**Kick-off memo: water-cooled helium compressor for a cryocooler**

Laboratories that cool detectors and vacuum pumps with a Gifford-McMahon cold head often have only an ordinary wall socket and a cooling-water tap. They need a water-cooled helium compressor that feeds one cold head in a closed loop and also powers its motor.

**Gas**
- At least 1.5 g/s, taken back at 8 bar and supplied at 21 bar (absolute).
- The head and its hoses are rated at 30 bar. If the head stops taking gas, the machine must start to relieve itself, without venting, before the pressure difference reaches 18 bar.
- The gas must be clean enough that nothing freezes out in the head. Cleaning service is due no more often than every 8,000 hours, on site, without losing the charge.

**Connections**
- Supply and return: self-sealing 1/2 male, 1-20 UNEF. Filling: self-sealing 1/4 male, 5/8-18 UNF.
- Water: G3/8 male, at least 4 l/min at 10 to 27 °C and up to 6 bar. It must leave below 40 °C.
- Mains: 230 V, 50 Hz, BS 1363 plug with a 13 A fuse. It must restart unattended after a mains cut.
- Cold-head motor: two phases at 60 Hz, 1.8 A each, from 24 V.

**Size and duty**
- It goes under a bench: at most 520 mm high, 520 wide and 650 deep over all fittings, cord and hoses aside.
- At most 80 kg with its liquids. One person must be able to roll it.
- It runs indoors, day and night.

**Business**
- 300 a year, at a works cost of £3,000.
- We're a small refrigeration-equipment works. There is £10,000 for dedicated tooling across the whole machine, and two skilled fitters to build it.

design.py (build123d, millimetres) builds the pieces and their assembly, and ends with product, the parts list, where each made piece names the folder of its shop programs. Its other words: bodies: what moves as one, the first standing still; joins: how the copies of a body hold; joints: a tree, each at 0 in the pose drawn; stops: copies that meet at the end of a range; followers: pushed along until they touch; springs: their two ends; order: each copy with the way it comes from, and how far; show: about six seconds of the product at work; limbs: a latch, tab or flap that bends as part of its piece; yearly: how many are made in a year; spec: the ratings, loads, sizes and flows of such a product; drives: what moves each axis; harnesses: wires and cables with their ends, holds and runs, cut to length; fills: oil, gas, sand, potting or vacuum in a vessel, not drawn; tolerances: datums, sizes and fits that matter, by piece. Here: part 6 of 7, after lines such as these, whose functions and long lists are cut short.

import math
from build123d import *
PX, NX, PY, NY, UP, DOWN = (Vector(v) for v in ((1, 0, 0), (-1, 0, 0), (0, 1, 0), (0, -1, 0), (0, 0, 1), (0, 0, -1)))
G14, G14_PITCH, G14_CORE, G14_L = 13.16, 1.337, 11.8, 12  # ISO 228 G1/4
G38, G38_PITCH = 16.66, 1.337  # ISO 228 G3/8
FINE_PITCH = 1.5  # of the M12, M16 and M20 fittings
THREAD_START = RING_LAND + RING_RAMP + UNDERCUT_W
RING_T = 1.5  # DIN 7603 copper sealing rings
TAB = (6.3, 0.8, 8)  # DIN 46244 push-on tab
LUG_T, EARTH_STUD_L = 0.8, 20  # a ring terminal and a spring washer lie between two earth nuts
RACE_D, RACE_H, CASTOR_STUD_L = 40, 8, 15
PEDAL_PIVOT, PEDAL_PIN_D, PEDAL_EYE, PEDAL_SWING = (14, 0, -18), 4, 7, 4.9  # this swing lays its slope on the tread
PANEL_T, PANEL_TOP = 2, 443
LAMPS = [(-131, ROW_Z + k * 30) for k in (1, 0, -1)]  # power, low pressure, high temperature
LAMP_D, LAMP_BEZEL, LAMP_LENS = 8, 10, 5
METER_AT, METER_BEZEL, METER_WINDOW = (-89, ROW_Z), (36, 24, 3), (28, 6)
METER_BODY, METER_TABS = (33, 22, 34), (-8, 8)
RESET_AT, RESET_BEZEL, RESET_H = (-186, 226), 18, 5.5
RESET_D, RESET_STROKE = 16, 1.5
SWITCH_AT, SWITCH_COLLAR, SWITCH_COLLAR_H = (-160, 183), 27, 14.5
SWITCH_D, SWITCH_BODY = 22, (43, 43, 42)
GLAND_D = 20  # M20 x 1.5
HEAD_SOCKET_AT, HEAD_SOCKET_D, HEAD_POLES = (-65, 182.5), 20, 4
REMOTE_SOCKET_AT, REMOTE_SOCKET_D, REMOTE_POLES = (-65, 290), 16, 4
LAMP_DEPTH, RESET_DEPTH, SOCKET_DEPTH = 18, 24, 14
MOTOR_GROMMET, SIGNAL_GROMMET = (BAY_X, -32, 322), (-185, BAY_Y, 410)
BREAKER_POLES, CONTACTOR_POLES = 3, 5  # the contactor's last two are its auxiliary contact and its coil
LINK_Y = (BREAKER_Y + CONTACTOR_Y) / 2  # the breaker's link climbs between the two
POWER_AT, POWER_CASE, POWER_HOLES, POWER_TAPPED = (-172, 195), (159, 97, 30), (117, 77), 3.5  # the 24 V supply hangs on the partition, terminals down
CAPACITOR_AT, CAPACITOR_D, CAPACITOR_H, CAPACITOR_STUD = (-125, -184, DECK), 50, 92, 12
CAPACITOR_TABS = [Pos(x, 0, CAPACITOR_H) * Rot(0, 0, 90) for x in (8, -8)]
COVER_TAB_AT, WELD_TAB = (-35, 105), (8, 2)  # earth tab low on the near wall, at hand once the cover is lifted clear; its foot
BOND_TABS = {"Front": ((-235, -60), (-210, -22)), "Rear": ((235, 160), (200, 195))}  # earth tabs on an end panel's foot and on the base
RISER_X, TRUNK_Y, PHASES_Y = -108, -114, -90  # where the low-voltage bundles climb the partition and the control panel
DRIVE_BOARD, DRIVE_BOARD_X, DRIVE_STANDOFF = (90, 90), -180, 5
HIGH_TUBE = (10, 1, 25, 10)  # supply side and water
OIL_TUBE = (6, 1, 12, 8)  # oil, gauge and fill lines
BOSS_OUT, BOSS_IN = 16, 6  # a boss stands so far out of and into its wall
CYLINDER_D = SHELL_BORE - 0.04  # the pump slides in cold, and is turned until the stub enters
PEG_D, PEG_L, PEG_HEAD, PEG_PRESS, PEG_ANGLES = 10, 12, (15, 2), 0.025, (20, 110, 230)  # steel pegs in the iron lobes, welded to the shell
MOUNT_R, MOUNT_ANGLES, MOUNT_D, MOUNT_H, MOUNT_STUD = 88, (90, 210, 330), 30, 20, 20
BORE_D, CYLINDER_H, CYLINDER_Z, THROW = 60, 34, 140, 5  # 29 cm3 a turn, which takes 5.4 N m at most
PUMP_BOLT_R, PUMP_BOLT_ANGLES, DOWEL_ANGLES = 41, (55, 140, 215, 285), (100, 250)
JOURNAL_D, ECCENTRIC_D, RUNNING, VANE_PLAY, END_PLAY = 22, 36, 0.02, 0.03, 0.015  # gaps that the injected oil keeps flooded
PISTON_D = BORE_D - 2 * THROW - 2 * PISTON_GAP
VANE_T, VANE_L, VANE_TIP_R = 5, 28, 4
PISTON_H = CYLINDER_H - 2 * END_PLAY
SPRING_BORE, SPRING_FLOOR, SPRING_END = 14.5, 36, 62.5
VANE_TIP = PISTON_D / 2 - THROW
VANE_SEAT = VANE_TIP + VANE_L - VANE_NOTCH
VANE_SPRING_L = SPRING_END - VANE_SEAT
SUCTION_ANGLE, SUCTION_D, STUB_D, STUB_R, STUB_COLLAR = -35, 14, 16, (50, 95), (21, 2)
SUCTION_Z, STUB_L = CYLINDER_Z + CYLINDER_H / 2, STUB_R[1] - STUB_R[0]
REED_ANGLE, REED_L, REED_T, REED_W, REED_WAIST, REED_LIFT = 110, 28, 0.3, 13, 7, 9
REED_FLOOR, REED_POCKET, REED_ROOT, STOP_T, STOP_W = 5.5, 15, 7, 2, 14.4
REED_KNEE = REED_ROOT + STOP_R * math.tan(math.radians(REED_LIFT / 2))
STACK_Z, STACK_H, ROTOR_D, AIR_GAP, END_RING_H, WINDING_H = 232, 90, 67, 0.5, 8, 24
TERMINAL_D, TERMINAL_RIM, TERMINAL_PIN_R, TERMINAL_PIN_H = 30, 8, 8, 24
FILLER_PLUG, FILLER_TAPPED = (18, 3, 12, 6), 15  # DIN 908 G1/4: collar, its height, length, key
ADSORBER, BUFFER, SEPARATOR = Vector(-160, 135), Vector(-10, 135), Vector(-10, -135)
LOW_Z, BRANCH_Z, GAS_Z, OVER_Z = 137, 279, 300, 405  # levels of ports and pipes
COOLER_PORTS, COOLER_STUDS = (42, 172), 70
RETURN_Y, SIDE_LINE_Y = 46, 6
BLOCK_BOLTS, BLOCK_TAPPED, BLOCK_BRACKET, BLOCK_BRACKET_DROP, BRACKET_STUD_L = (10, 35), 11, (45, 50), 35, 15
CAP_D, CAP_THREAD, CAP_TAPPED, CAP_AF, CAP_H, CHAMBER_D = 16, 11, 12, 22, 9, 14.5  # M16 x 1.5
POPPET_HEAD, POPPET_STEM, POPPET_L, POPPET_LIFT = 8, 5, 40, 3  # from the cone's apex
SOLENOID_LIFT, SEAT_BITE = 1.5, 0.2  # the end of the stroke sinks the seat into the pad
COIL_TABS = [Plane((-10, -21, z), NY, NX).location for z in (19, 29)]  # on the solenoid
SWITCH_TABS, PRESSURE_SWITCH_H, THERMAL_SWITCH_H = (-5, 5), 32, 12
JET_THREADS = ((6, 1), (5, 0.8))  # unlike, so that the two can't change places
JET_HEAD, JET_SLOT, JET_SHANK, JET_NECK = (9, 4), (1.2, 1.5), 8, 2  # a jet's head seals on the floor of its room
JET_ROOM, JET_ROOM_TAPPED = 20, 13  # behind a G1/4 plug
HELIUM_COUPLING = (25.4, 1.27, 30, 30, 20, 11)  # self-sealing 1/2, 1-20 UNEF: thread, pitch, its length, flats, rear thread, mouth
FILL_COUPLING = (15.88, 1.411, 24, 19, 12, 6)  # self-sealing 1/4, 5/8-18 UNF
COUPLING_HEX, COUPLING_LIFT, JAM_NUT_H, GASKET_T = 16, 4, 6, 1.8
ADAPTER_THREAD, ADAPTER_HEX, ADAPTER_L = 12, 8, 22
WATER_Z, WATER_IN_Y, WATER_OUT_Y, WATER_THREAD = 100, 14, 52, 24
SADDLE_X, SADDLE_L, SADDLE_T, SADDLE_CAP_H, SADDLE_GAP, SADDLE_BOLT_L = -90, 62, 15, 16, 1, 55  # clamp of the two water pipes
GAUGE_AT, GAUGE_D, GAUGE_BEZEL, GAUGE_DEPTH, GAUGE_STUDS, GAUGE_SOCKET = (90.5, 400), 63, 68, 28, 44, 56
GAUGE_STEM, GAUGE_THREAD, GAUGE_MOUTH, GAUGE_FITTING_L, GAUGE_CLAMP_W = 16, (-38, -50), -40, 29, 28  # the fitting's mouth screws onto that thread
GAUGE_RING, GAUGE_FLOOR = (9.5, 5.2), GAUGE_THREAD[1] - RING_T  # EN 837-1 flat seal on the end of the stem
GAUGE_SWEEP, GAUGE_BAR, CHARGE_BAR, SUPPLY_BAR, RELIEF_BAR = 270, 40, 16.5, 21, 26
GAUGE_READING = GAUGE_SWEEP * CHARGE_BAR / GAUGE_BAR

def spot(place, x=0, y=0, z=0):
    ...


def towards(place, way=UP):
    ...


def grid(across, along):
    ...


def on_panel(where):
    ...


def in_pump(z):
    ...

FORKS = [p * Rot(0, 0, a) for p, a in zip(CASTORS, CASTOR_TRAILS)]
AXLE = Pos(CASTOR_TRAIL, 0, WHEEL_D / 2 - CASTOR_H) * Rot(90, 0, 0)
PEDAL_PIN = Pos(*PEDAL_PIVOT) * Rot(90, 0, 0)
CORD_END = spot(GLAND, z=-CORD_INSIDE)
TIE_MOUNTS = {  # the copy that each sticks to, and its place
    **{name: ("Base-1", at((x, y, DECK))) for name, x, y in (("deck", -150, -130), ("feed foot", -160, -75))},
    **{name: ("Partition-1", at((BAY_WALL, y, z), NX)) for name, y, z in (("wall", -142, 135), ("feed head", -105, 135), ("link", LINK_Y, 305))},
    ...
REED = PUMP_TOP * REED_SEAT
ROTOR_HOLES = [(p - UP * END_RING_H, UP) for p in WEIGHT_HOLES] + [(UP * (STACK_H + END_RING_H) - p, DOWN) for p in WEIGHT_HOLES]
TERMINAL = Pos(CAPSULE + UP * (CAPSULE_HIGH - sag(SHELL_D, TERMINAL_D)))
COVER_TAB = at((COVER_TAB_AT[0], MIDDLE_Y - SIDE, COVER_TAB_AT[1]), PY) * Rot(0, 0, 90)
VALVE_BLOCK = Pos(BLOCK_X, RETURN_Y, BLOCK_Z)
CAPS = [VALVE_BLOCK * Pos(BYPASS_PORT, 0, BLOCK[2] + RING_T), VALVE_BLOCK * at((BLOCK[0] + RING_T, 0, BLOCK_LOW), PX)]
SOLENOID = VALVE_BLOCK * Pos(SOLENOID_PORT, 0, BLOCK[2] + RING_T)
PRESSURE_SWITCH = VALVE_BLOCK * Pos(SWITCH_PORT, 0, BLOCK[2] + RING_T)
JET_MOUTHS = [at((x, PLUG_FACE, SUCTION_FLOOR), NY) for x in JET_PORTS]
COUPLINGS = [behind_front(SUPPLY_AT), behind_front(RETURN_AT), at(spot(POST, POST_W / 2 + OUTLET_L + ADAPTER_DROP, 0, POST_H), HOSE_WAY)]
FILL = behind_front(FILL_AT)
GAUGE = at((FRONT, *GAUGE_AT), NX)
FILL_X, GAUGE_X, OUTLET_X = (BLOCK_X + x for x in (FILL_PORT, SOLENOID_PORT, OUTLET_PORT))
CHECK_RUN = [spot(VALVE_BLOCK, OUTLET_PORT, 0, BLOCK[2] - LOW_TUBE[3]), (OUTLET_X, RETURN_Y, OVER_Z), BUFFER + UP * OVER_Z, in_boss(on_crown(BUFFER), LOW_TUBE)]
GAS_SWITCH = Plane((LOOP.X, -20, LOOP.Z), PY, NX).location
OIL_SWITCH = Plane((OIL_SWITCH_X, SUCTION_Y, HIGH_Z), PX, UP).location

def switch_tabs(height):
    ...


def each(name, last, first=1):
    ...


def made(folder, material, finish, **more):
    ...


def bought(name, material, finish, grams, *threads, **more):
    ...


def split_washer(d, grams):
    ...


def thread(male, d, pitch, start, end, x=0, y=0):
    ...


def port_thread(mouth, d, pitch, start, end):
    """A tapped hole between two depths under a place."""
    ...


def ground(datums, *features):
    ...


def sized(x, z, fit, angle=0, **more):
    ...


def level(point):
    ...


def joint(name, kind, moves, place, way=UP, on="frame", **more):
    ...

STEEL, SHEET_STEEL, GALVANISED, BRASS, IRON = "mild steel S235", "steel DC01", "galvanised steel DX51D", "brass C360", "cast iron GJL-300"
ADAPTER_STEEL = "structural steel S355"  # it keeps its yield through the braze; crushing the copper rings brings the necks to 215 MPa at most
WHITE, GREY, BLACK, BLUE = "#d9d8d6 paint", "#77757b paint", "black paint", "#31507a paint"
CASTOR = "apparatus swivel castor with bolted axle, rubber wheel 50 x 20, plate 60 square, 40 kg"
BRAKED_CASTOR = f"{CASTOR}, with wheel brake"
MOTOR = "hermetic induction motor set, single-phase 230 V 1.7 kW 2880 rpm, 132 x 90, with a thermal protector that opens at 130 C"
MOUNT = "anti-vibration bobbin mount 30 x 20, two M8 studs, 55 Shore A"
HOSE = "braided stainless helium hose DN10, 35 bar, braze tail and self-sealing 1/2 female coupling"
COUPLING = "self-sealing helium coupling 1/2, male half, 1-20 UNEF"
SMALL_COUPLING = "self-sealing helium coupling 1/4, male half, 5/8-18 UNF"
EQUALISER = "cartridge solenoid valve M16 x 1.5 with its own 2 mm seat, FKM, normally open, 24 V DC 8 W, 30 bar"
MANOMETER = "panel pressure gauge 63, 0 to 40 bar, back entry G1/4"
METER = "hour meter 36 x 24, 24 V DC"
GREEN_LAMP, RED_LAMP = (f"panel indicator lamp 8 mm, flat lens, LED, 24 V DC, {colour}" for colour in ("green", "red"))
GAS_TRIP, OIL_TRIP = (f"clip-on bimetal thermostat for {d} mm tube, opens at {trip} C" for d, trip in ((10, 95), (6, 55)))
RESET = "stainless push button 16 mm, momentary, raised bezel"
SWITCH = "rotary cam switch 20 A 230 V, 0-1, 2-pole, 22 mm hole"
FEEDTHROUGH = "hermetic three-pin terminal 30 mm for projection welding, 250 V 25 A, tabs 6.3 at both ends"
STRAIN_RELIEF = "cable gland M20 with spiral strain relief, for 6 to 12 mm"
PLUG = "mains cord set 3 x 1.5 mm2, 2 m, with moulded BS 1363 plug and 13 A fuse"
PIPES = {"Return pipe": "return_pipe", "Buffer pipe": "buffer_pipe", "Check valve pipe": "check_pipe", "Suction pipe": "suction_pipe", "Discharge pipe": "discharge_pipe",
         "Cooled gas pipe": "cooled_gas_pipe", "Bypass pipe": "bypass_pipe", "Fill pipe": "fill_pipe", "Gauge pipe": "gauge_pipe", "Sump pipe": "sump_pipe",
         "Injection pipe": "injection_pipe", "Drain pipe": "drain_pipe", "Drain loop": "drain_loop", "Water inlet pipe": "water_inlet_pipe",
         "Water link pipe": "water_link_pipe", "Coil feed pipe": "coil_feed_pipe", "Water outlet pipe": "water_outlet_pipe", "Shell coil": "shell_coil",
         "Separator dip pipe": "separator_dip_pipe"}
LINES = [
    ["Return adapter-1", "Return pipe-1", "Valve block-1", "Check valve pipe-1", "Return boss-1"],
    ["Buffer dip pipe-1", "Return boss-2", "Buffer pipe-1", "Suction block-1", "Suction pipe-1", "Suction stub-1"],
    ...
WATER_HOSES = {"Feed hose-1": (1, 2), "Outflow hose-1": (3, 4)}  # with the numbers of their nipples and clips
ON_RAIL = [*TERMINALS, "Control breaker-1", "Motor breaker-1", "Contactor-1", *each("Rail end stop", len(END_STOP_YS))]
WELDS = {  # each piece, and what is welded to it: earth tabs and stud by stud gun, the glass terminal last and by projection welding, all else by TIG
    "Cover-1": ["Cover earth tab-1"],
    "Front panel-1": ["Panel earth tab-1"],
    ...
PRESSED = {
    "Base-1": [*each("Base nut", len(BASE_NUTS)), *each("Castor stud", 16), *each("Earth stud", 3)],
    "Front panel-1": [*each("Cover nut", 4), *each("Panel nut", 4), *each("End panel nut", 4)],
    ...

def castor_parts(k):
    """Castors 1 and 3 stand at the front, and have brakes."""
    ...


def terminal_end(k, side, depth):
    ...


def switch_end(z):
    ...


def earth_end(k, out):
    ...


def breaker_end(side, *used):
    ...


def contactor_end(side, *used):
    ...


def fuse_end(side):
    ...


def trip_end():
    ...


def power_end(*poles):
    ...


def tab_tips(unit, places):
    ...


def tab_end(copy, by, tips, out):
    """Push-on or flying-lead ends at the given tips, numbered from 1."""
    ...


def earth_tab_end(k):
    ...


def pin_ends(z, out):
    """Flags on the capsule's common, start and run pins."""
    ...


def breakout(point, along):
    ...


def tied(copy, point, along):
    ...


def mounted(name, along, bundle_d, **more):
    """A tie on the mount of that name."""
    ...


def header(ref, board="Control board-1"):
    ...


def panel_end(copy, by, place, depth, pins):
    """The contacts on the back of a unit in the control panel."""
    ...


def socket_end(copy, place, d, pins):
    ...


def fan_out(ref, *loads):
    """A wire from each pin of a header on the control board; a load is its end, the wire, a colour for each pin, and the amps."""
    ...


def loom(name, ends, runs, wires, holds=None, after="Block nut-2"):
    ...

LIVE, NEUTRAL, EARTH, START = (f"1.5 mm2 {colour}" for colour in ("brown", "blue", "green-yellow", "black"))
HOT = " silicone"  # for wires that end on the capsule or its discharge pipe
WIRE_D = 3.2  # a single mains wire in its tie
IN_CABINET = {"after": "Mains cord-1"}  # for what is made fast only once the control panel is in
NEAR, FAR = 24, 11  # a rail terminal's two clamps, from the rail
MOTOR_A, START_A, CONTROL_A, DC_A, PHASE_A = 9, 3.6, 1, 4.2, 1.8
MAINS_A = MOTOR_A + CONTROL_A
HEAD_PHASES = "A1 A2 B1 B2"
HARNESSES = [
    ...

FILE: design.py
    loom("Mains cores",
         {"cord": {"on": "Mains cord-1", "by": "lead", "at": CORD_END, "out": PX, "row": PY, "pitch": 3}, "switch": switch_end(-12), "earth": earth_end(1, NY)},
         [["cord", 15, "fork"], ["fork", 100, (-180, -160, 140), "switch"], ["fork", 150, (-170, -175, 90), (-200, -170, 84), "earth"]],
         [["L", "cord.1", "switch.1", LIVE, MAINS_A], ["N", "cord.2", "switch.2", NEUTRAL, MAINS_A], ["PE", "cord.3", "earth.1", EARTH]],
         {"fork": breakout(CORD_END + PX * 15, PX)}, **IN_CABINET),
    loom("Switched supply",
         {"switch": switch_end(12) | IN_CABINET, "line": terminal_end(4, -1, NEAR), "neutral": terminal_end(5, -1, NEAR)},
         [["switch", 58, "fork"], ["fork", 44, "line"], ["fork", 44, "neutral"]],
         [["L1", "switch.1", "line.1", LIVE, MAINS_A], ["N1", "switch.2", "neutral.1", NEUTRAL, MAINS_A]],
         {"fork": breakout((-150, -176, 200), PX)}),
    loom("Breaker feed",
         {"line": terminal_end(4, 1, NEAR), "neutral": terminal_end(5, 1, NEAR), "breaker": breaker_end(1, 1, 2)},
         [["line", 55, "fork"], ["neutral", 51, "fork"], ["fork", 40, "breaker"]],
         [["L1", "line.1", "breaker.1", LIVE, MOTOR_A], ["N1", "neutral.1", "breaker.2", NEUTRAL, MOTOR_A]],
         {"fork": breakout((-120, -152, 322), PY)}),
    loom("Breaker link", {"second": breaker_end(-1, 2), "third": breaker_end(1, 3)},
         [["second", 150, (-110, -106, 187), (-102, LINK_Y, 210), (-98, LINK_Y, 268), "link", 66, (-106, -97, 327), "third"]],
         [["N2", "second.1", "third.1", NEUTRAL, MOTOR_A]],
         mounted("link", UP, WIRE_D)),
    loom("Contactor feed", {"first": breaker_end(-1, 1), "third": breaker_end(-1, 3), "line": contactor_end(-1, 1), "neutral": contactor_end(-1, 2)},
         [["first", 85, (-137, -110, 178), "line"], ["third", 65, (-132, -87, 182), "neutral"]],
         [["L2", "first.1", "line.1", LIVE, MOTOR_A], ["N3", "third.1", "neutral.1", NEUTRAL, MOTOR_A]]),
    loom("Control feed", {"line": terminal_end(4, 1, FAR), "fuse": fuse_end(1)},
         [["line", 61, (-106, -168, 312), "fuse"]],
         [["L1", "line.1", "fuse.1", LIVE, CONTROL_A]]),
    loom("Supply feed",
         {"fuse": fuse_end(-1), "neutral": terminal_end(5, -1, FAR), "earth": terminal_end(3, -1, NEAR), "mains": power_end(1, 2, 3)},
         [["fuse", 52, "fork"], ["neutral", 82, (-100, -165, 195), "fork"], ["earth", 92, (-112, -168, 190), "fork"], ["fork", 54, "feed head", 105, "feed foot", 125, (-192, -30, 84), "mains"]],
         [["L3", "fuse.1", "mains.1", LIVE, CONTROL_A], ["N1", "neutral.1", "mains.2", NEUTRAL, CONTROL_A], ["PE", "earth.1", "mains.3", EARTH]],
         {"fork": breakout((-100, -125, 176), PY), **mounted("feed head", DOWN, 6.6), **mounted("feed foot", NX, 6.6)}),
    loom("Capacitor leads",
         {"start": terminal_end(1, -1, NEAR), "run": terminal_end(2, -1, NEAR),
          **{f"tag {k}": tab_end("Run capacitor-1", "spade 6.3", [tip], UP) for k, tip in enumerate(tab_tips(Pos(CAPACITOR_AT), CAPACITOR_TABS), 1)}},
         [["tag 1", 41, "start"], ["tag 2", 42, "run"]],
         [["S", "tag 1.1", "start.1", START, START_A], ["R", "tag 2.1", "run.1", NEUTRAL, START_A]]),
    loom("Base bond", {"stud": earth_end(2, NY), "earth": terminal_end(3, -1, FAR)},
         [["stud", 105, (-195, -100, 84), "deck", 95, "wall", 105, "earth"]],
         [["PE", "stud.1", "earth.1", EARTH]],
         {**mounted("deck", PX, WIRE_D), **mounted("wall", UP, WIRE_D)}),
    loom("Panel bond", {"base": earth_end(3, NX) | IN_CABINET, "panel": earth_end(4, DOWN)},
         [["base", 90, "post foot", 113, "post head", 98, (-240, -186, 298), "bond", 62, "panel"]],
         [["PE", "base.1", "panel.1", EARTH]],
         {**mounted("post foot", UP, WIRE_D, **IN_CABINET), **mounted("post head", UP, WIRE_D, **IN_CABINET), **mounted("bond", UP, WIRE_D)}, "Earth nut-4"),
    loom("Cover bond", {"base": earth_tab_end(5), "tab": tab_end("Cover earth tab-1", "flag", [spot(COVER_TAB, z=WELD_TAB[1] + TAB[2])], UP)},
         [["base", 105, "cover foot", 146, "cover head", 340, (-66, -185, 368), (-48, -203, 340), "tab"]],  # the loop follows the cover until it is clear of the panels
         [["PE", "base.1", "tab.1", EARTH]],
         {**mounted("cover foot", UP, WIRE_D), **mounted("cover head", UP, WIRE_D)}, **IN_CABINET),
    *[loom(f"{end} bond", {"panel": earth_tab_end(2 * pair + 1), "base": earth_tab_end(2 * pair + 2)},
           [["panel", 90, "base"]],
           [["PE", "panel.1", "base.1", EARTH]], **IN_CABINET) for pair, end in enumerate(BOND_TABS)],
    loom("Motor harness",
         {"start": terminal_end(1, 1, NEAR), "earth": terminal_end(3, 1, NEAR), "run": terminal_end(2, 1, NEAR), "run feed": terminal_end(2, 1, FAR), "contactor": contactor_end(1, 1, 2),
          **pin_ends(TERMINAL_PIN_H, NX), "shell": earth_end(5, NX)},
         [*[[name, mm, "gather"] for name, mm in (("start", 75), ("earth", 60), ("run", 65), ("run feed", 75))], ["gather", 130, "tee"], ["contactor", 70, "tee"],
          {"via": ["tee", 145, MOTOR_GROMMET, (-52, -15, 322), (-50, 18, 330), "pipe", 74, (-49, 50, 392), "bridge", 125, (10, 108, 398), "fork"], "cover": "sleeve"}, ["fork", 75, "C"], ["fork", 60, "S"], ["fork", 75, "R"], ["fork", 85, "shell"]],
         [["C", "contactor.1", "C.1", LIVE + HOT, MOTOR_A], ["R", "contactor.2", "run feed.1", NEUTRAL, MOTOR_A], ["S", "start.1", "S.1", START + HOT, START_A],
          ["R", "run.1", "R.1", NEUTRAL + HOT, MOTOR_A], ["PE", "earth.1", "shell.1", EARTH + HOT]],
         {"gather": breakout((-150, -150, 304), PY), "tee": breakout((-125, *MOTOR_GROMMET[1:]), PX),
          "pipe": tied("Check valve pipe-1", (OUTLET_X + 7, RETURN_Y - 7, 358), UP), "bridge": tied("Check valve pipe-1", (-30, 87, OVER_Z - 7), (CHECK_RUN[2] - CHECK_RUN[1]).normalized()),
          "fork": breakout(spot(TERMINAL, -70, 0, 20), PX)}),
    loom("Control supply",
         {"output": power_end(5, 6), "J1": header("J1"), "J5": header("J5"), "A1": contactor_end(1, CONTACTOR_POLES), "A2": contactor_end(-1, CONTACTOR_POLES), "trip": trip_end()},
         [["output", 112, (-150, -16, 86), "riser toe", 71, "riser foot", 111, "riser head", 70, "fork", 60, "J1"], ["fork", 80, "J5"], ["A2", 130, (-128, -46, 165), (-112, -24, 158), "riser foot"],
          ["A1", 80, (-145, -25, 322), "fork"], ["trip", 150, (-168, -88, 312), (-160, -30, 325), "fork"]],
         [*fan_out("J1", ("output", "AWG18", "black red", DC_A)), *fan_out("J5", ("A1", "AWG22", "red", 0.2), ("A2", "AWG22", "grey", 0.2), ("trip", "AWG22", "orange yellow", 0.01))],
         {**mounted("riser toe", UP, 5), **mounted("riser foot", UP, 5), **mounted("riser head", UP, 5), "fork": breakout((-140, -16, 350), UP)}),
    loom("Drive link", {"J4": header("J4"), "drive": header("J1", "Head drive board-1")},
         [["J4", 75, (-138, -122, 374), "drive"]],
         fan_out("J4", ("drive", "AWG18", "red black white", 2 * PHASE_A)), **IN_CABINET),
    loom("Head phases", {"drive": header("J2", "Head drive board-1"), "socket": socket_end("Cold head socket-1", HEAD_SOCKET_AT, HEAD_SOCKET_D, HEAD_POLES)},
         [{"via": ["drive", 125, (-195, -105, 348), "phase head", 81, "phase foot", 90, (-212, -72, 192), "socket"], "cover": "twisted"}],
         [[net, f"drive.{k}", f"socket.{k}", f"AWG20 {colour}", PHASE_A] for k, (net, colour) in enumerate(zip(HEAD_PHASES.split(), ("black", "green", "red", "blue")), 1)],
         {**mounted("phase head", DOWN, 4.4), **mounted("phase foot", DOWN, 4.4)}, "Panel screw-10"),
    loom("Panel harness",
         {"J3": header("J3") | IN_CABINET,
          **{name: panel_end(copy, "lead", place, LAMP_DEPTH, [(-1.5, 0), (1.5, 0)])
             for name, copy, place in zip(("power", "low", "hot"), ("Power lamp bezel-1", *each("Fault lamp bezel", 2)), LAMPS)},
          "meter": panel_end("Hour meter-1", "spade 6.3", METER_AT, METER_BODY[2] + TAB[2], [(x, 0) for x in METER_TABS]),
          "reset": panel_end("Reset switch-1", "solder", RESET_AT, RESET_DEPTH, [(-3, 0), (3, 0)]),
          "remote": socket_end("Remote socket-1", REMOTE_SOCKET_AT, REMOTE_SOCKET_D, REMOTE_POLES)},
         [{"via": ["J3", 85, "fork", 70, "trunk head", 66, "trunk middle", 71, "trunk foot"], "cover": "ties"}, ["fork", 55, "power"], ["fork", 90, (-170, -95, 385), "meter"],
          ["trunk head", 72, (-215, -122, 372), "low"], ["trunk middle", 70, (-215, -124, 328), "hot"], ["trunk middle", 100, (-215, -85, 296), "remote"], ["trunk foot", 120, (-208, -165, 230), "reset"]],
         fan_out("J3", ("power", "AWG24", "red black", 0.02), ("low", "AWG24", "red white", 0.02), ("hot", "AWG24", "red yellow", 0.02), ("meter", "AWG22", "red violet", 0.01),
                 ("reset", "AWG24", "grey black", 0.01), ("remote", "AWG24", "white black orange violet", 0.01)),
         {"fork": breakout((-190, TRUNK_Y, 425), NX), **mounted("trunk head", DOWN, 5.6), **mounted("trunk middle", DOWN, 5), **mounted("trunk foot", DOWN, 2.8)}, "Panel screw-10"),
    loom("Sensor harness",
         {"J2": header("J2"),
          "coil": tab_end("Solenoid coil-1", "spade 6.3", tab_tips(SOLENOID, COIL_TABS), NX),
          "pressure": tab_end("Pressure switch-1", "flag", tab_tips(PRESSURE_SWITCH, switch_tabs(PRESSURE_SWITCH_H)), NX),
          "gas": tab_end("Gas thermal switch-1", "spade 6.3", tab_tips(GAS_SWITCH, switch_tabs(HIGH_TUBE[0] / 2 + THERMAL_SWITCH_H)), NX),
          "oil": tab_end("Oil thermal switch-1", "spade 6.3", tab_tips(OIL_SWITCH, switch_tabs(OIL_TUBE[0] / 2 + THERMAL_SWITCH_H)), UP)},
         [{"via": ["J2", 115, SIGNAL_GROMMET, "fork"], "cover": "ties"}, ["fork", 95, (-205, 35, 385), "pressure"], ["fork", 110, (-205, 28, 370), "coil"],
          {"via": ["fork", 110, (-160, 24, 412), (-130, 18, 388), "corner", 95, (-78, 45, 380), "pipe", 125, (-45, 61, 334), (-14, 35, 305), "bypass", 135, (15, -25, 305), "far fork"], "cover": "sleeve"}, ["far fork", 135, "gas"], ["far fork", 85, "oil"]],
         fan_out("J2", ("coil", "AWG22", "red grey", 0.35), ("pressure", "AWG22", "red white", 0.01), ("gas", "AWG22" + HOT, "red yellow", 0.01), ("oil", "AWG22", "yellow orange", 0.01)),
         {"fork": breakout(Vector(SIGNAL_GROMMET) + PY * 15, PY), **mounted("corner", PX, 4.4),
          "pipe": tied("Check valve pipe-1", (OUTLET_X, RETURN_Y + 8.3, 355), DOWN), "bypass": tied("Bypass pipe-1", (SEPARATOR.X, 5, BRANCH_Z + 7.3), NY),
          "far fork": breakout((75, 5, 360), PX)}),
]
H5 = {JOURNAL_D: [0, 0.009], ECCENTRIC_D: [0, 0.011], BORE_D: [0, 0.013]}  # the band of each bore, which what runs in it shares
PISTON_LAG = 0.95  # the piston turns back on its eccentric by this share of each turn


def pump_turn(turn, seconds):
    """From bottom dead centre: the reed lifts, shuts before the piston passes the port, and the next charge is compressed."""
    phases = ((0, 0), (72, REED_LIFT), (162, 0), (360, 0))
    return [{"move": {"compressor": 360 * turn + end, "piston roll": (360 * turn + end) * PISTON_LAG, "discharge reed": lift}, "seconds": seconds * (end - start) / 360, "steady": True}
            for (start, _), (end, lift) in zip(phases, phases[1:])]


product = {
    "name": "Water-cooled helium compressor for a cryocooler",
    "yearly": 300,
    "pieces": {
        "Base": made("base", STEEL, WHITE),
        "Cover": made("cover", SHEET_STEEL, WHITE),
        "Front panel": made("front_panel", SHEET_STEEL, WHITE),
        "Rear panel": made("rear_panel", SHEET_STEEL, WHITE),
        "Control panel": made("control_panel", SHEET_STEEL, GREY),
        "Partition": made("partition", GALVANISED, "zinc steel"),
        "Cooler bracket": made("cooler_bracket", GALVANISED, "zinc steel"),
        "Block bracket": made("block_bracket", GALVANISED, "zinc steel"),
        "Pipe saddle": made("pipe_saddle", "acetal (POM)", "black plastic"),
        "Saddle cap": made("saddle_cap", "acetal (POM)", "black plastic"),
        "Gauge clamp": made("gauge_clamp", GALVANISED, "zinc steel"),
        "Capsule shell": made("capsule_shell", STEEL, BLACK),
        "Capsule bottom": made("capsule_bottom", STEEL, BLACK),
        "Capsule top": made("capsule_top", STEEL, BLACK),
        "Capsule foot": made("capsule_foot", STEEL, BLACK),
        "Capsule backing ring": made("capsule_backing_ring", SHEET_STEEL, "steel"),
        "Cylinder": made("cylinder", IRON, "cast iron"),
        "Main bearing": made("main_bearing", IRON, "cast iron"),
        "Lower bearing": made("lower_bearing", IRON, "cast iron"),
        "Eccentric shaft": made("eccentric_shaft", "case-hardening steel 16MnCr5", "steel"),
        "Oil pickup": made("oil_pickup", STEEL, "steel"),
        "Oil paddle": made("oil_paddle", SHEET_STEEL, "steel"),
        "Oil slinger": made("oil_slinger", SHEET_STEEL, "steel"),
        "Muffler": made("muffler", SHEET_STEEL, "steel"),
        "Rolling piston": made("rolling_piston", "bearing steel 100Cr6", "steel"),
        "Vane": made("vane", "high-speed steel M2", "steel"),
        "Vane spring": made("vane_spring", "spring steel", "steel"),
        "Discharge reed": made("discharge_reed", "spring steel", "steel", flexible=True),
        "Reed stop": made("reed_stop", SHEET_STEEL, "steel"),
        "Lower balance weight": made("lower_weight", BRASS, "brass"),
        "Upper balance weight": made("upper_weight", BRASS, "brass"),
        "Suction stub": made("suction_stub", STEEL, BLACK),
        "Terminal fence": made("terminal_fence", STEEL, BLACK),
        "Terminal cover": made("terminal_cover", "PBT-GF30 V0", "black plastic"),
        "Buffer tube": made("buffer_tube", STEEL, BLUE),
        "Separator tube": made("separator_tube", STEEL, BLUE),
        "Adsorber tube": made("adsorber_tube", STEEL, BLUE),
        "Vessel bottom": made("vessel_bottom", STEEL, BLUE),
        "Vessel top": made("vessel_top", STEEL, BLUE),
        "Vessel foot": made("vessel_foot", STEEL, BLUE),
        "Vessel backing ring": made("vessel_backing_ring", SHEET_STEEL, "steel"),
        "Return boss": made("return_boss", STEEL, BLUE),
        "Supply boss": made("supply_boss", STEEL, BLUE),
        "Oil boss": made("oil_boss", STEEL, BLUE),
        "Adsorber outlet": made("adsorber_outlet", STEEL, BLUE, threads=[thread(True, HELIUM_COUPLING[4], FINE_PITCH, THREAD_START, ADAPTER_THREAD)]),
        "Separator riser": made("separator_riser", STEEL, "steel"),
        "Adsorber down pipe": made("adsorber_down_pipe", STEEL, "steel"),
        "Element floor": made("element_floor", SHEET_STEEL, "steel"),
        "Element lid": made("element_lid", SHEET_STEEL, "steel"),
        "Element core": made("element_core", SHEET_STEEL, "steel"),
        "Element sleeve": made("element_sleeve", SHEET_STEEL, "steel"),
        "Bed plate": made("bed_plate", SHEET_STEEL, "steel"),
        "Valve block": made("valve_block", BRASS, "brass", threads=[port_thread(VALVE_BLOCK.inverse() * p, CAP_D, FINE_PITCH, RING_T, RING_T + CAP_TAPPED) for p in (*CAPS, SOLENOID)]),
        "Suction block": made("suction_block", BRASS, "brass", threads=[port_thread(p, *size, JET_ROOM, JET_ROOM + JET_SHANK + 1) for p, size in zip(JET_MOUTHS, JET_THREADS)]),
        "Valve cap": made("valve_cap", BRASS, "brass", threads=[thread(True, CAP_D, FINE_PITCH, -THREAD_START, -CAP_THREAD)]),
        "Valve poppet": made("valve_poppet", "stainless steel 303", "stainless"),
        "Bypass spring": made("bypass_spring", "spring steel", "steel"),
        "Check spring": made("check_spring", "stainless spring steel 301", "stainless"),
        "Injection orifice": made("injection_orifice", BRASS, "brass", threads=[thread(True, *JET_THREADS[0], -JET_NECK, -JET_SHANK)]),
        "Return adapter": made("return_adapter", ADAPTER_STEEL, BLACK, threads=[thread(True, HELIUM_COUPLING[4], FINE_PITCH, THREAD_START, ADAPTER_THREAD)]),
        "Inlet post": made("inlet_post", STEEL, BLUE),
        "Fill adapter": made("fill_adapter", ADAPTER_STEEL, BLACK, threads=[thread(True, FILL_COUPLING[4], FINE_PITCH, THREAD_START, ADAPTER_THREAD)]),
        "Water fitting": made("water_fitting", BRASS, "brass", threads=[thread(True, G38, G38_PITCH, THREAD_START, WATER_THREAD)]),
        **{name: made(folder, "copper", "copper") for name, folder in PIPES.items()},
        "Vessel elbow": made("vessel_elbow", STEEL, BLUE),
        "Heat sink": made("heat_sink", "aluminium 6063-T6", "black anodised aluminium"),
        "Control board": made("control_board", "FR4", "green plastic"),
        "Head drive board": made("head_drive_board", "FR4", "green plastic"),
        "Suction bracket": made("suction_bracket", GALVANISED, "zinc steel"),
        "Filler boss": made("filler_boss", STEEL, BLACK, threads=[thread(False, G14, G14_PITCH, BOSS_OUT, BOSS_OUT - FILLER_TAPPED)]),
        "Discharge boss": made("supply_boss", STEEL, BLACK),
        "Sump boss": made("sump_boss", STEEL, BLACK),
        "Adsorber inlet": made("adsorber_outlet", STEEL, BLUE, threads=[thread(True, HELIUM_COUPLING[4], FINE_PITCH, THREAD_START, ADAPTER_THREAD)]),
        "Check poppet": made("check_poppet", "PEEK", "#b8a88a plastic"),
        "Pump peg": made("pump_peg", STEEL, BLACK),
        "Spring seat": made("spring_seat", STEEL, "steel"),
        "Buffer dip pipe": made("buffer_dip_pipe", "copper", "copper"),

        "Castor plate": bought(CASTOR, "zinc steel", "zinc steel", 86),
        "Castor fork": bought(CASTOR, "zinc steel", "zinc steel", 93),
        "Castor wheel": bought(CASTOR, "rubber", "#737d72 rubber", 30),
        "Castor hub": bought(CASTOR, "PP", "dark grey plastic", 6),
        "Braked castor plate": bought(BRAKED_CASTOR, "zinc steel", "zinc steel", 86),
        "Braked castor fork": bought(BRAKED_CASTOR, "zinc steel", "zinc steel", 96),
        "Braked castor wheel": bought(BRAKED_CASTOR, "rubber", "#737d72 rubber", 30),
        "Braked castor hub": bought(BRAKED_CASTOR, "PP", "dark grey plastic", 6),
        "Braked castor pedal": bought(BRAKED_CASTOR, "zinc steel", "zinc steel", 25),
        "Motor stator": bought(MOTOR, "electrical steel", "steel", 5300),
        "Motor winding": bought(MOTOR, "copper", "copper", 1900),
        "Motor protector": bought(MOTOR, "steel", "steel", 8),
        "Motor rotor": bought(MOTOR, "electrical steel", "aluminium", 2150, *[thread(False, 4, 0.7, p.Z, p.Z + END_RING_H * way.Z, p.X, p.Y) for p, way in ROTOR_HOLES]),
        "Capsule terminal": bought(FEEDTHROUGH, "steel", "steel", 26),
        "Terminal bead": bought(FEEDTHROUGH, "glass", "#3b6a8f plastic", 0.73),
        "Terminal pin": bought(FEEDTHROUGH, "stainless steel 430", "nickel", 1.8),
        "Capsule earth stud": bought(f"flanged weld stud M6, {EARTH_STUD_L} long, coppered steel", "mild steel S235", "copper", 4.5, thread(True, 6, 1, 1, EARTH_STUD_L)),
        **{f"{name} earth tab": bought("stud-weld earth tab 6.3 x 0.8, coppered steel", "mild steel S235", "copper", 1.1) for name in ("Cover", "Panel")},
        **{name: bought("screw plug DIN908 G1/4, steel, hexagon socket 6", "mild steel S235", "zinc steel", 16.1, thread(True, G14, G14_PITCH, -RING_T, -FILLER_PLUG[2]))
           for name in ("Filler plug", "Jet plug")},
        "Mount plate": bought(MOUNT, "zinc steel", "zinc steel", 18.4, thread(True, 8, 1.25, 0, MOUNT_STUD)),
        "Mount rubber": bought(MOUNT, "rubber, 55 shore a", "black rubber", 12.7),
        **{name: bought("water hose 10 x 17, EPDM with textile braid, 20 bar, 100 C", "rubber EPDM", "black rubber", grams) for name, grams in (("Feed hose", 41), ("Outflow hose", 40))},
        "Hose nipple": bought("brass hose nipple for 10 mm hose, with a 10 mm braze socket", "brass", "brass", 12),
        "Hose clip": bought("worm-drive hose clip DIN 3017, 12 to 20, band 9, stainless", "stainless steel 304", "stainless", 12),
        "Coarse glass wool": bought("filter medium: coarse glass wool sleeve 46 x 28 x 113", "glass wool felt", "#e6d98a felt", 20),
        "Fine glass wool": bought("filter medium: fine glass wool sleeve 74 x 49 x 113", "glass wool felt", "#f0ead0 felt", 55),
        "Element mesh": bought("filter medium: stainless mesh sleeve on its support 49 x 46 x 113", "stainless steel 304", "stainless", 81),
        "Element felt": bought("glass fibre needle felt ring 74 x 28, of 5 mm felt, for 550 C", "glass wool felt", "white felt", 2.6),
        "Bed glass wool": bought("filter medium: fine glass wool pad 102, of 30 mm mat", "glass wool felt", "#f0ead0 felt", 30),
        "Charcoal bed": bought("filter medium: dried activated charcoal, loose granules, 1.1 litres", "charcoal", "black", 550),
        "Bed felt": bought("filter medium: wool felt disc 102 x 5", "felt", "white felt", 12),
        "Hose tail": bought(HOSE, "stainless steel 304", "stainless", 25),
        "Adsorber hose": bought(HOSE, "stainless steel 304", "stainless", 80),
        "Hose coupling": bought(HOSE, "zinc steel", "zinc steel", 130, thread(False, *HELIUM_COUPLING[:2], 0, -16)),
        **{name: bought(f"brazed plate heat exchanger 76 x 206, 20 plates, 45 bar, braze stubs {stubs}", "stainless steel 316", "stainless", 1700,
                        *[thread(True, 6, 1, 0, -12, 0, j * COOLER_STUDS / 2) for j in (-1, 1)]) for name, stubs in (("Gas cooler", "10 and 10"), ("Oil cooler", "6 and 10"))},
        "Solenoid valve": bought(EQUALISER, "brass", "brass", 76, thread(True, CAP_D, FINE_PITCH, 0, -CAP_THREAD)),
        "Solenoid plunger": bought(EQUALISER, "stainless steel 430", "stainless", 15),
        "Solenoid O-ring": bought(EQUALISER, "rubber FKM", "black rubber", 0.09),
        "Solenoid pad": bought(EQUALISER, "rubber FKM", "black rubber", 0.05),
        "Solenoid coil": bought(EQUALISER, "PA6-GF30 V0", "black plastic", 130),
        "Pressure switch": bought("low-pressure switch G1/4, opens under 2.5 bar, 24 V", "brass", "brass", 70, thread(True, G14, G14_PITCH, 0, -G14_L)),
        "Safety valve": bought("safety valve G1/4, set at 26 bar", "brass", "brass", 85, thread(True, G14, G14_PITCH, 0, -G14_L)),
        "Drain orifice": bought("laser-drilled restrictor jet 0.2 mm, slotted head, thread M5", "brass", "brass", 2.9, thread(True, *JET_THREADS[1], -JET_NECK, -JET_SHANK)),
        "Oil strainer": bought("spun copper strainer 100 um, braze ends 6 mm", "copper", "copper", 20),
        "Oil check valve": bought("spun copper ball check valve, braze ends 6 mm", "copper", "copper", 25),
        "Gas thermal switch": bought(GAS_TRIP, "PBT-GF30 V0", "black plastic", 6),
        "Gas switch clip": bought(GAS_TRIP, "stainless spring steel 301", "stainless", 1, flexible=True),
        "Oil thermal switch": bought(OIL_TRIP, "PBT-GF30 V0", "black plastic", 6),
        "Oil switch clip": bought(OIL_TRIP, "stainless spring steel 301", "stainless", 0.7, flexible=True),
        "Helium coupling": bought(COUPLING, "zinc steel", "zinc steel", 130, thread(True, *HELIUM_COUPLING[:2], 0, HELIUM_COUPLING[2]), thread(False, HELIUM_COUPLING[4], FINE_PITCH, -COUPLING_HEX, -5)),
        "Coupling poppet": bought(COUPLING, "zinc steel", "zinc steel", 7),
        "Coupling gasket": bought(COUPLING, "rubber CR", "black rubber", 0.3),
        "Fill coupling": bought(SMALL_COUPLING, "zinc steel", "zinc steel", 50, thread(True, *FILL_COUPLING[:2], 0, FILL_COUPLING[2]), thread(False, FILL_COUPLING[4], FINE_PITCH, -COUPLING_HEX, -5)),
        "Fill poppet": bought(SMALL_COUPLING, "zinc steel", "zinc steel", 2),
        "Fill gasket": bought(SMALL_COUPLING, "rubber CR", "black rubber", 0.2),
        "Coupling jam nut": bought("jam nut 1-20 UNEF", "zinc steel", "zinc steel", 18, thread(False, *HELIUM_COUPLING[:2], 0, JAM_NUT_H)),
        "Fill jam nut": bought("jam nut 5/8-18 UNF", "zinc steel", "zinc steel", 10, thread(False, *FILL_COUPLING[:2], 0, JAM_NUT_H)),
        "Water jam nut": bought("pipe lock nut G3/8", "brass", "brass", 10, thread(False, G38, G38_PITCH, 0, JAM_NUT_H)),
        **{f"{name} lock washer": bought(f"internal tooth lock washer for a {size} bulkhead, stainless", "stainless spring steel 301", "stainless", grams)
           for name, size, grams in (("Coupling", "1 inch", 3), ("Fill", "5/8 inch", 1.9), ("Water", "G3/8", 2))},
        "Cap ring": bought("flat sealing ring DIN 7603 16 x 20 x 1.5, copper, for M16", "copper", "copper", 1.4),
        "Port ring": bought("flat sealing ring 13 x 18 x 1.5, copper, for G1/4", "copper", "copper", 1.5),
        "Coupling ring": bought("flat sealing ring DIN 7603 20 x 26 x 1.5, copper, for M20", "copper", "copper", 2.8),
        "Fill ring": bought("flat sealing ring DIN 7603 12 x 16 x 1.5, copper, for M12", "copper", "copper", 1.1),
        "Gauge case": bought(MANOMETER, "stainless steel 304", "stainless", 140, thread(True, G14, G14_PITCH, *GAUGE_THREAD),
                             *[thread(True, 4, 0.7, 1 - GAUGE_DEPTH, -8 - GAUGE_DEPTH, i * GAUGE_STUDS / 2) for i in (-1, 1)]),
        "Gauge dial": bought(MANOMETER, "aluminium", "white paint", 7),
        "Gauge pointer": bought(MANOMETER, "aluminium", BLACK, 0.2),
        "Gauge window": bought(MANOMETER, "PC", "clear", 7),
        "Gauge fitting": bought("compression fitting, 6 mm tube to G1/4 female", "brass", "brass", 38, thread(False, G14, G14_PITCH, GAUGE_MOUTH, GAUGE_FLOOR)),
        "Gauge ring": bought("flat gauge seal EN 837-1, 5.2 x 9.5 x 1.5, copper", "copper", "copper", 0.7),
        "Hour meter": bought(METER, "PC V0", "black plastic", 38),
        "Hour meter drums": bought(METER, "acetal", "#3a3436 plastic", 2),
        "Hour meter window": bought(METER, "PC", "clear", 0.3),
        "Power lamp bezel": bought(GREEN_LAMP, "brass, nickel-plated", "chrome", 4.1, thread(True, LAMP_D, 0.75, 0, -16)),
        "Power lamp lens": bought(GREEN_LAMP, "PC", "#13745c plastic", 0.06),
        "Fault lamp bezel": bought(RED_LAMP, "brass, nickel-plated", "chrome", 4.1, thread(True, LAMP_D, 0.75, 0, -16)),
        "Fault lamp lens": bought(RED_LAMP, "PC", "#8c1620 plastic", 0.06),
        "Lamp nut": bought("panel nut M8 x 0.75", "brass, nickel-plated", "nickel", 0.6, thread(False, LAMP_D, 0.75, 0, 2)),
        "Reset switch": bought(RESET, "stainless steel 304", "stainless", 16, thread(True, RESET_D, 1, 0, -16)),
        "Reset button": bought(RESET, "stainless steel 304", "stainless", 3),
        "Reset nut": bought("panel nut M16 x 1", "brass, nickel-plated", "nickel", 3, thread(False, RESET_D, 1, 0, 3)),
        "Main switch collar": bought(SWITCH, "PA6", "#a9abab plastic", 9, thread(True, SWITCH_D, 1, 0, -14)),
        "Main switch knob": bought(SWITCH, "PA6", "black plastic", 8),
        "Main switch body": bought(SWITCH, "PA6-GF30 V0", "black plastic", 75, thread(False, SWITCH_D, 1, -PANEL_T, -PANEL_T - 13)),
        "Cold head socket": bought("circular panel socket 20 mm, 4 poles, 5 A", "brass, nickel-plated", "nickel", 20, thread(True, HEAD_SOCKET_D, 1, 0, -10)),
        "Head socket nut": bought("panel nut M20 x 1", "brass, nickel-plated", "nickel", 5, thread(False, HEAD_SOCKET_D, 1, 0, 3)),
        "Remote socket": bought("circular panel socket 16 mm, 4 poles, 3 A", "brass, nickel-plated", "nickel", 12, thread(True, REMOTE_SOCKET_D, 1, 0, -10)),
        "Remote socket nut": bought("panel nut M16 x 1", "brass, nickel-plated", "nickel", 3, thread(False, REMOTE_SOCKET_D, 1, 0, 3)),
        "Cord gland": bought(STRAIN_RELIEF, "PA6", "black plastic", 16, thread(True, GLAND_D, 1.5, 0, -10)),
        "Gland seal": bought(STRAIN_RELIEF, "rubber NBR", "black rubber", 1.4, flexible=True),
        "Gland nut": bought("gland lock nut M20 x 1.5", "PA6", "black plastic", 2, thread(False, GLAND_D, 1.5, 0, 5)),
        "Mains cord": bought(PLUG, "soft PVC", "black rubber", 230),
        "Hank tie": bought("cable tie 2.5 x 140", "PA6", "black plastic", 0.4, flexible=True),
        "Mains plug": bought(PLUG, "PVC", "black plastic", 45),
        "Plug pin": bought(PLUG, "brass", "nickel", 2),
        "Plug earth pin": bought(PLUG, "brass", "nickel", 6),
        "Mounting rail": bought("top-hat rail EN 60715 35 x 7.5, 194 long", "zinc steel", "zinc steel", 67),
        "Rail end stop": bought("snap-on end stop for top-hat rail, 6 wide", "PA6", "dark grey plastic", 6),
        "Rail terminal": bought("four-wire terminal block 4 mm2 32 A, for top-hat rail", "PA6-GF30 V0", "light grey plastic", 12),
        "Earth terminal": bought("four-wire protective earth terminal block 4 mm2, for top-hat rail", "PA6-GF30 V0", "#8db83a plastic", 16),
        "Control breaker": bought("circuit breaker 1-pole D2 230 V", "PA6-GF30 V0", "light grey plastic", 67),
        "Motor breaker": bought(f"motor protection breaker 6.3 to 10 A, set at {MOTOR_A} A, with a front auxiliary contact", "PA6-GF30 V0", "dark grey plastic", 280),
        "Contactor": bought("contactor 25 A AC-3, three poles and one auxiliary, coil 24 V DC 5 W", "PA6-GF30 V0", "light grey plastic", 254),
        "Power supply": bought("enclosed power supply 230 V to 24 V 150 W, 6.5 A, 159 x 97 x 30", "aluminium", "aluminium", 480,
                               *[thread(False, 3, 0.5, 0, POWER_TAPPED, x, y) for x, y in grid(*POWER_HOLES)]),
        "Run capacitor": bought("motor run capacitor 50 uF 450 V, 50 x 92, tags, M8 stud", "PP", "white plastic", 211, thread(True, 8, 1.25, -CAPACITOR_STUD, 0)),

        "Grommet": bought("rubber grommet for a 20 mm hole, 20 x 15, 1.5 mm panel", "rubber", "black rubber", 1.9, flexible=True),
        "Tie mount": bought("self-adhesive cable tie mount 19 x 19", "PA6", "white plastic", 0.8),
        "Thermal pad": bought("thermal pad 40 x 30 x 6, 3 W/mK, ultra-soft", "silicone", "#8fa7c4 rubber", 20),

        "Cover screw": {"bought": "ISO7380 M6x12", "finish": "stainless"},
        "Cooler screw": {"bought": "ISO7380 M6x12", "finish": "stainless"},
        "Panel screw": {"bought": "ISO7380 M4x10", "finish": "stainless"},
        "Rail screw": {"bought": "ISO7380 M4x10", "finish": "stainless"},
        "Base bolt": {"bought": "ISO4017 M6x12"},
        "Foot bolt": {"bought": "ISO4017 M6x16"},
        "Saddle bolt": {"bought": f"ISO4017 M6x{SADDLE_BOLT_L}"},
        "Block bolt": {"bought": "ISO4017 M6x12"},
        "Pump screw": {"bought": "ISO4762 M6x25"},
        "Reed screw": {"bought": "ISO7380 M4x8"},
        "Slinger screw": {"bought": "ISO7380 M6x12"},
        "Lower weight screw": {"bought": "ISO4762 M4x25"},
        "Upper weight screw": {"bought": "ISO4762 M4x10"},
        "Board screw": {"bought": "ISO4762 M3x6"},
        "Supply screw": {"bought": "ISO4762 M3x5"},
        "Board washer": {"bought": "ISO7089 M3"},
        "Pump dowel": {"bought": "ISO2338 6x50"},
        **{name: {"bought": "ISO7089 M6", "finish": "stainless"} for name in ("Cover washer", "Saddle washer")},
        **{f"{name} washer": split_washer(6, 0.9) for name in ("Base", "Cooler", "Block", "Earth", "Slinger", "Saddle lock", "Foot lock")},
        **{f"{name} washer": split_washer(4, 0.2) for name in ("Rail", "Reed", "Weight", "Gauge")},
        **{f"{name} washer": split_washer(3, 0.11) for name in ("Board lock", "Supply")},
        "Foot washer": bought("large or penny washer ISO7093 M6, 18 x 1.6, zinc steel", "mild steel S235", "zinc steel", 2.8),
        "Earth lock washer": bought("external tooth lock washer M6, DIN 6797 A, 6.4 x 11 x 0.7, stainless", "stainless spring steel 301", "stainless", 0.26),
        "Capacitor washer": split_washer(8, 1.7),
        "Panel washer": {"bought": "ISO7089 M4", "finish": "stainless"},
        "Mount washer": {"bought": "ISO7089 M8"},
        **{name: {"bought": "CLINCH M6"} for name in ("Cover nut", "Base nut", "End panel nut", "Bracket nut")},
        **{name: {"bought": "CLINCH M4"} for name in ("Panel nut", "Rail nut")},
        **{name: {"bought": "ISO4032 M6"} for name in ("Cooler nut", "Earth nut", "Block nut")},
        "Castor nut": {"bought": "ISO7040 M6"},
        "Mount nut": {"bought": "ISO7040 M8"},
        "Capacitor nut": {"bought": "ISO4032 M8"},
        "Gauge nut": {"bought": "ISO4032 M4"},
        "Castor stud": {"bought": f"STUD M6x{CASTOR_STUD_L}"},
        "Block stud": {"bought": f"STUD M6x{BRACKET_STUD_L}"},
        "Earth stud": {"bought": f"STUD M6x{EARTH_STUD_L}", "finish": GREY},  # zinc-plated, and pressed into bare sheet; the powder coat covers only their heads
        "Control standoff": {"bought": "STANDOFF M3x10"},
        "Drive standoff": bought("brass hexagon pillar M3 x 5, male and female, tapped 4 deep", "brass", "brass", 1.23,
                                 thread(True, 3, 0.5, -0.75, -6), thread(False, 3, 0.5, DRIVE_STANDOFF, 1)),
    },
    "bodies": {
        "frame": ["Base-1"],  # with the capsule, which rocks a little on its rubber mounts, and the hour meter's drums, which creep round
        "rotor": ["Eccentric shaft-1", "Motor rotor-1", "Lower balance weight-1", "Upper balance weight-1", *each("Lower weight screw", 2), *each("Upper weight screw", 2),
                  "Oil pickup-1", "Oil paddle-1", "Oil slinger-1", "Slinger washer-1", "Slinger screw-1", *each("Weight washer", 4)],
        "piston": ["Rolling piston-1"],
        "vane": ["Vane-1"],
        "bypass poppet": ["Valve poppet-1"],
        "check poppet": ["Check poppet-1"],
        "plunger": ["Solenoid plunger-1", "Solenoid pad-1"],
        "supply poppet": ["Coupling poppet-1"],
        "return poppet": ["Coupling poppet-2"],
        "fill poppet": ["Fill poppet-1"],
        "pointer": ["Gauge pointer-1"],
        "knob": ["Main switch knob-1"],
        "button": ["Reset button-1"],
        **{f"fork {k}": castor_parts(k)[1:2] for k in (1, 2, 3, 4)},
        **{f"wheel {k}": castor_parts(k)[2:4] for k in (1, 2, 3, 4)},
        **{f"pedal {k}": castor_parts(k)[4:] for k in (1, 3)},
    },
    "joins": [
        *[[a, b, "solder"] for line in LINES for a, b in zip(line, line[1:])],
        ["Shell coil-1", "Capsule shell-1", "solder"],  # tin-silver solder, which melts at 221 C, carries the heat along the turns
        ["Oil paddle-1", "Oil pickup-1", "solder"],  # silver braze
        *[[a, b, "weld"] for b, others in WELDS.items() for a in others],
        *[[a, b, "press"] for b, others in PRESSED.items() for a in others],
        *[[a, "Mounting rail-1", "snap"] for a in ON_RAIL],
        ["Hour meter-1", "Control panel-1", "snap"],
        ["Terminal cover-1", "Terminal fence-1", "snap"],
        ["Gauge fitting-1", "Gauge pipe-1", "crimp"],  # the fitting's nut drives a ferrule into the pipe
        ["Gas switch clip-1", "Discharge pipe-1", "clamp"],
        ["Oil switch clip-1", "Injection pipe-1", "clamp"],
        *[[end, "Adsorber hose-1", "crimp"] for end in ("Hose tail-1", "Hose coupling-1")],  # the hose comes with its braid crimped and its core welded to both ends
        ["Thermal pad-1", "Heat sink-1", "glue"],  # it clings by its own tack, and the board squeezes it
        *[[f"Tie mount-{k}", copy, "glue"] for k, (copy, _) in enumerate(TIE_MOUNTS.values(), 1)],
        ["Gland seal-1", "Mains cord-1", "clamp"],
        *[[f"Hose {name}-{k}", hose, "clamp"] for hose, ends in WATER_HOSES.items() for k in ends for name in ("nipple", "clip")],
        ["Hank tie-1", "Mains cord-1", "tie"],
    ],
    "joints": [
        joint("compressor", "hinge", "rotor", in_pump(SUCTION_Z), DOWN),
        joint("piston roll", "hinge", "piston", in_pump(SUCTION_Z) * Pos(-THROW, 0), on="rotor"),
        joint("vane", "slide", "vane", in_pump(SUCTION_Z) * Pos(VANE_TIP, 0), PX, range=[0, 2 * THROW]),
        joint("bypass valve", "slide", "bypass poppet", CAPS[0], range=[0, POPPET_LIFT]),
        joint("check valve", "slide", "check poppet", CAPS[1], range=[0, POPPET_LIFT]),
        joint("equalising valve", "slide", "plunger", SOLENOID, DOWN, range=[0, SOLENOID_LIFT]),
        # a spring inside each coupling helps the gas to shut its poppet, and a hose's half pushes it open; the adsorber's inlet stays coupled
        joint("supply coupling", "slide", "supply poppet", COUPLINGS[0], DOWN, range=[0, COUPLING_LIFT], holds_by="load"),
        joint("return coupling", "slide", "return poppet", COUPLINGS[1], DOWN, range=[0, COUPLING_LIFT], holds_by="load"),
        joint("fill coupling", "slide", "fill poppet", FILL, DOWN, range=[0, COUPLING_LIFT], holds_by="load"),
        joint("gauge", "hinge", "pointer", GAUGE, DOWN, range=[-GAUGE_READING, GAUGE_SWEEP - GAUGE_READING], holds_by="load"),
        joint("main switch", "hinge", "knob", on_panel(SWITCH_AT), DOWN, range=[0, 90], holds_by=["Main switch collar-1", "Main switch knob-1"]),  # the detent is in the body
        joint("reset", "slide", "button", on_panel(RESET_AT), DOWN, range=[0, RESET_STROKE]),
        *[joint(f"swivel {k}", "hinge", f"fork {k}", p) for k, p in enumerate(FORKS, 1)],
        *[joint(f"wheel {k}", "hinge", f"wheel {k}", p * AXLE, on=f"fork {k}") for k, p in enumerate(FORKS, 1)],
        *[joint(f"brake {k}", "hinge", f"pedal {k}", FORKS[k - 1] * PEDAL_PIN, DOWN, f"fork {k}", range=[0, PEDAL_SWING],
                holds_by=[castor_parts(k)[1], castor_parts(k)[4]]) for k in (1, 3)],  # the pedal latches in the fork
    ],
    "stops": [
        {"joint": "bypass valve", "at": 0, "between": ["Valve poppet-1", "Valve block-1"]},
        {"joint": "bypass valve", "at": POPPET_LIFT, "between": ["Valve poppet-1", "Valve cap-1"]},
        {"joint": "check valve", "at": 0, "between": ["Check poppet-1", "Valve block-1"]},
        {"joint": "check valve", "at": POPPET_LIFT, "between": ["Check poppet-1", "Valve cap-2"]},
        {"joint": "equalising valve", "at": SOLENOID_LIFT, "between": ["Solenoid pad-1", "Solenoid valve-1"]},
    ],
    "followers": [{"joint": "vane", "between": ["Vane-1", "Rolling piston-1"], "toward": -1}],
    "limbs": [{"name": "discharge reed", "of": "Discharge reed-1", "box": [[REED_KNEE, -REED_POCKET, -1], [REED_L + REED_W, REED_POCKET, 1]],
               "at": spot(REED, REED_KNEE, 0, REED_T), "axis": towards(REED, NY), "range": [0, REED_LIFT]}],  # it bends all along the stop's curve
    "springs": [
        {"copy": "Vane spring-1", "from": ["frame", spot(in_pump(SUCTION_Z), VANE_SEAT + VANE_SPRING_L)], "to": ["vane", spot(in_pump(SUCTION_Z), VANE_SEAT)]},
        *[{"copy": copy, "from": ["frame", spot(cap, z=-CAP_THREAD)], "to": [body, spot(cap, z=POPPET_HEAD - POPPET_L)]}
          for copy, body, cap in zip(("Bypass spring-1", "Check spring-1"), ("bypass poppet", "check poppet"), CAPS)],
    ],
    "drives": [
        {"joint": "compressor", "by": ["Motor stator-1", "Motor rotor-1"], "rated": 5.6, "peak": 13, "speed": 2880 * 6, "brake": False},
        {"joint": "equalising valve", "by": ["Solenoid valve-1", "Solenoid plunger-1"], "rated": 15, "peak": 20, "speed": 100, "brake": False},
    ],
    "fills": [{"in": copy, "of": "mineral oil", "litres": litres}
              for copy, litres in (("Capsule bottom-1", 0.6), ("Oil cooler-1", 0.15), ("Vessel bottom-2", 0.1))],  # about 20 g of helium and the cooling water are left out
    "tolerances": {  # an oil film is the pump's only seal: mating diameters have equal bands, and are gauged and paired in grades of 0.003, which gives the plays as drawn
        "Cylinder": ground([(0, PUMP_BOLT_R, 0), (-BORE_D / 2, 0, CYLINDER_H / 2)], sized(-BORE_D / 2, CYLINDER_H / 2, "H5"), level((0, PUMP_BOLT_R, CYLINDER_H)),
                           *[level((SPRING_FLOOR, side * VANE_T / 2, CYLINDER_H / 8)) for side in (-1, 1)], sized(CYLINDER_D / 2, CYLINDER_H / 8, "h6", position=0.02),
                           *[sized(SPRING_END + 1, CYLINDER_H / 2, "H7", angle, position=0.3, ra=1.6) for angle in (0, SUCTION_ANGLE, *PEG_ANGLES)]),
        "Rolling piston": ground([(PISTON_D / 2 - 1, 0, 0), (PISTON_D / 2, 0, PISTON_H / 2)], sized(PISTON_D / 2, PISTON_H / 2, H5[BORE_D]),
                                 sized(ECCENTRIC_D / 2, PISTON_H / 2, "H5", position=0.008), level((PISTON_D / 2 - 1, 0, PISTON_H))),
        "Vane": ground([(VANE_L / 2, 0, 0), (VANE_L / 2, (VANE_PLAY - VANE_T) / 2, PISTON_H / 2)], level((VANE_L / 2, 0, PISTON_H)), level((VANE_L / 2, (VANE_T - VANE_PLAY) / 2, PISTON_H / 2)),
                       {"at": (0, 0, PISTON_H / 2), "size": [-0.05, 0.05], "ra": 0.2}),
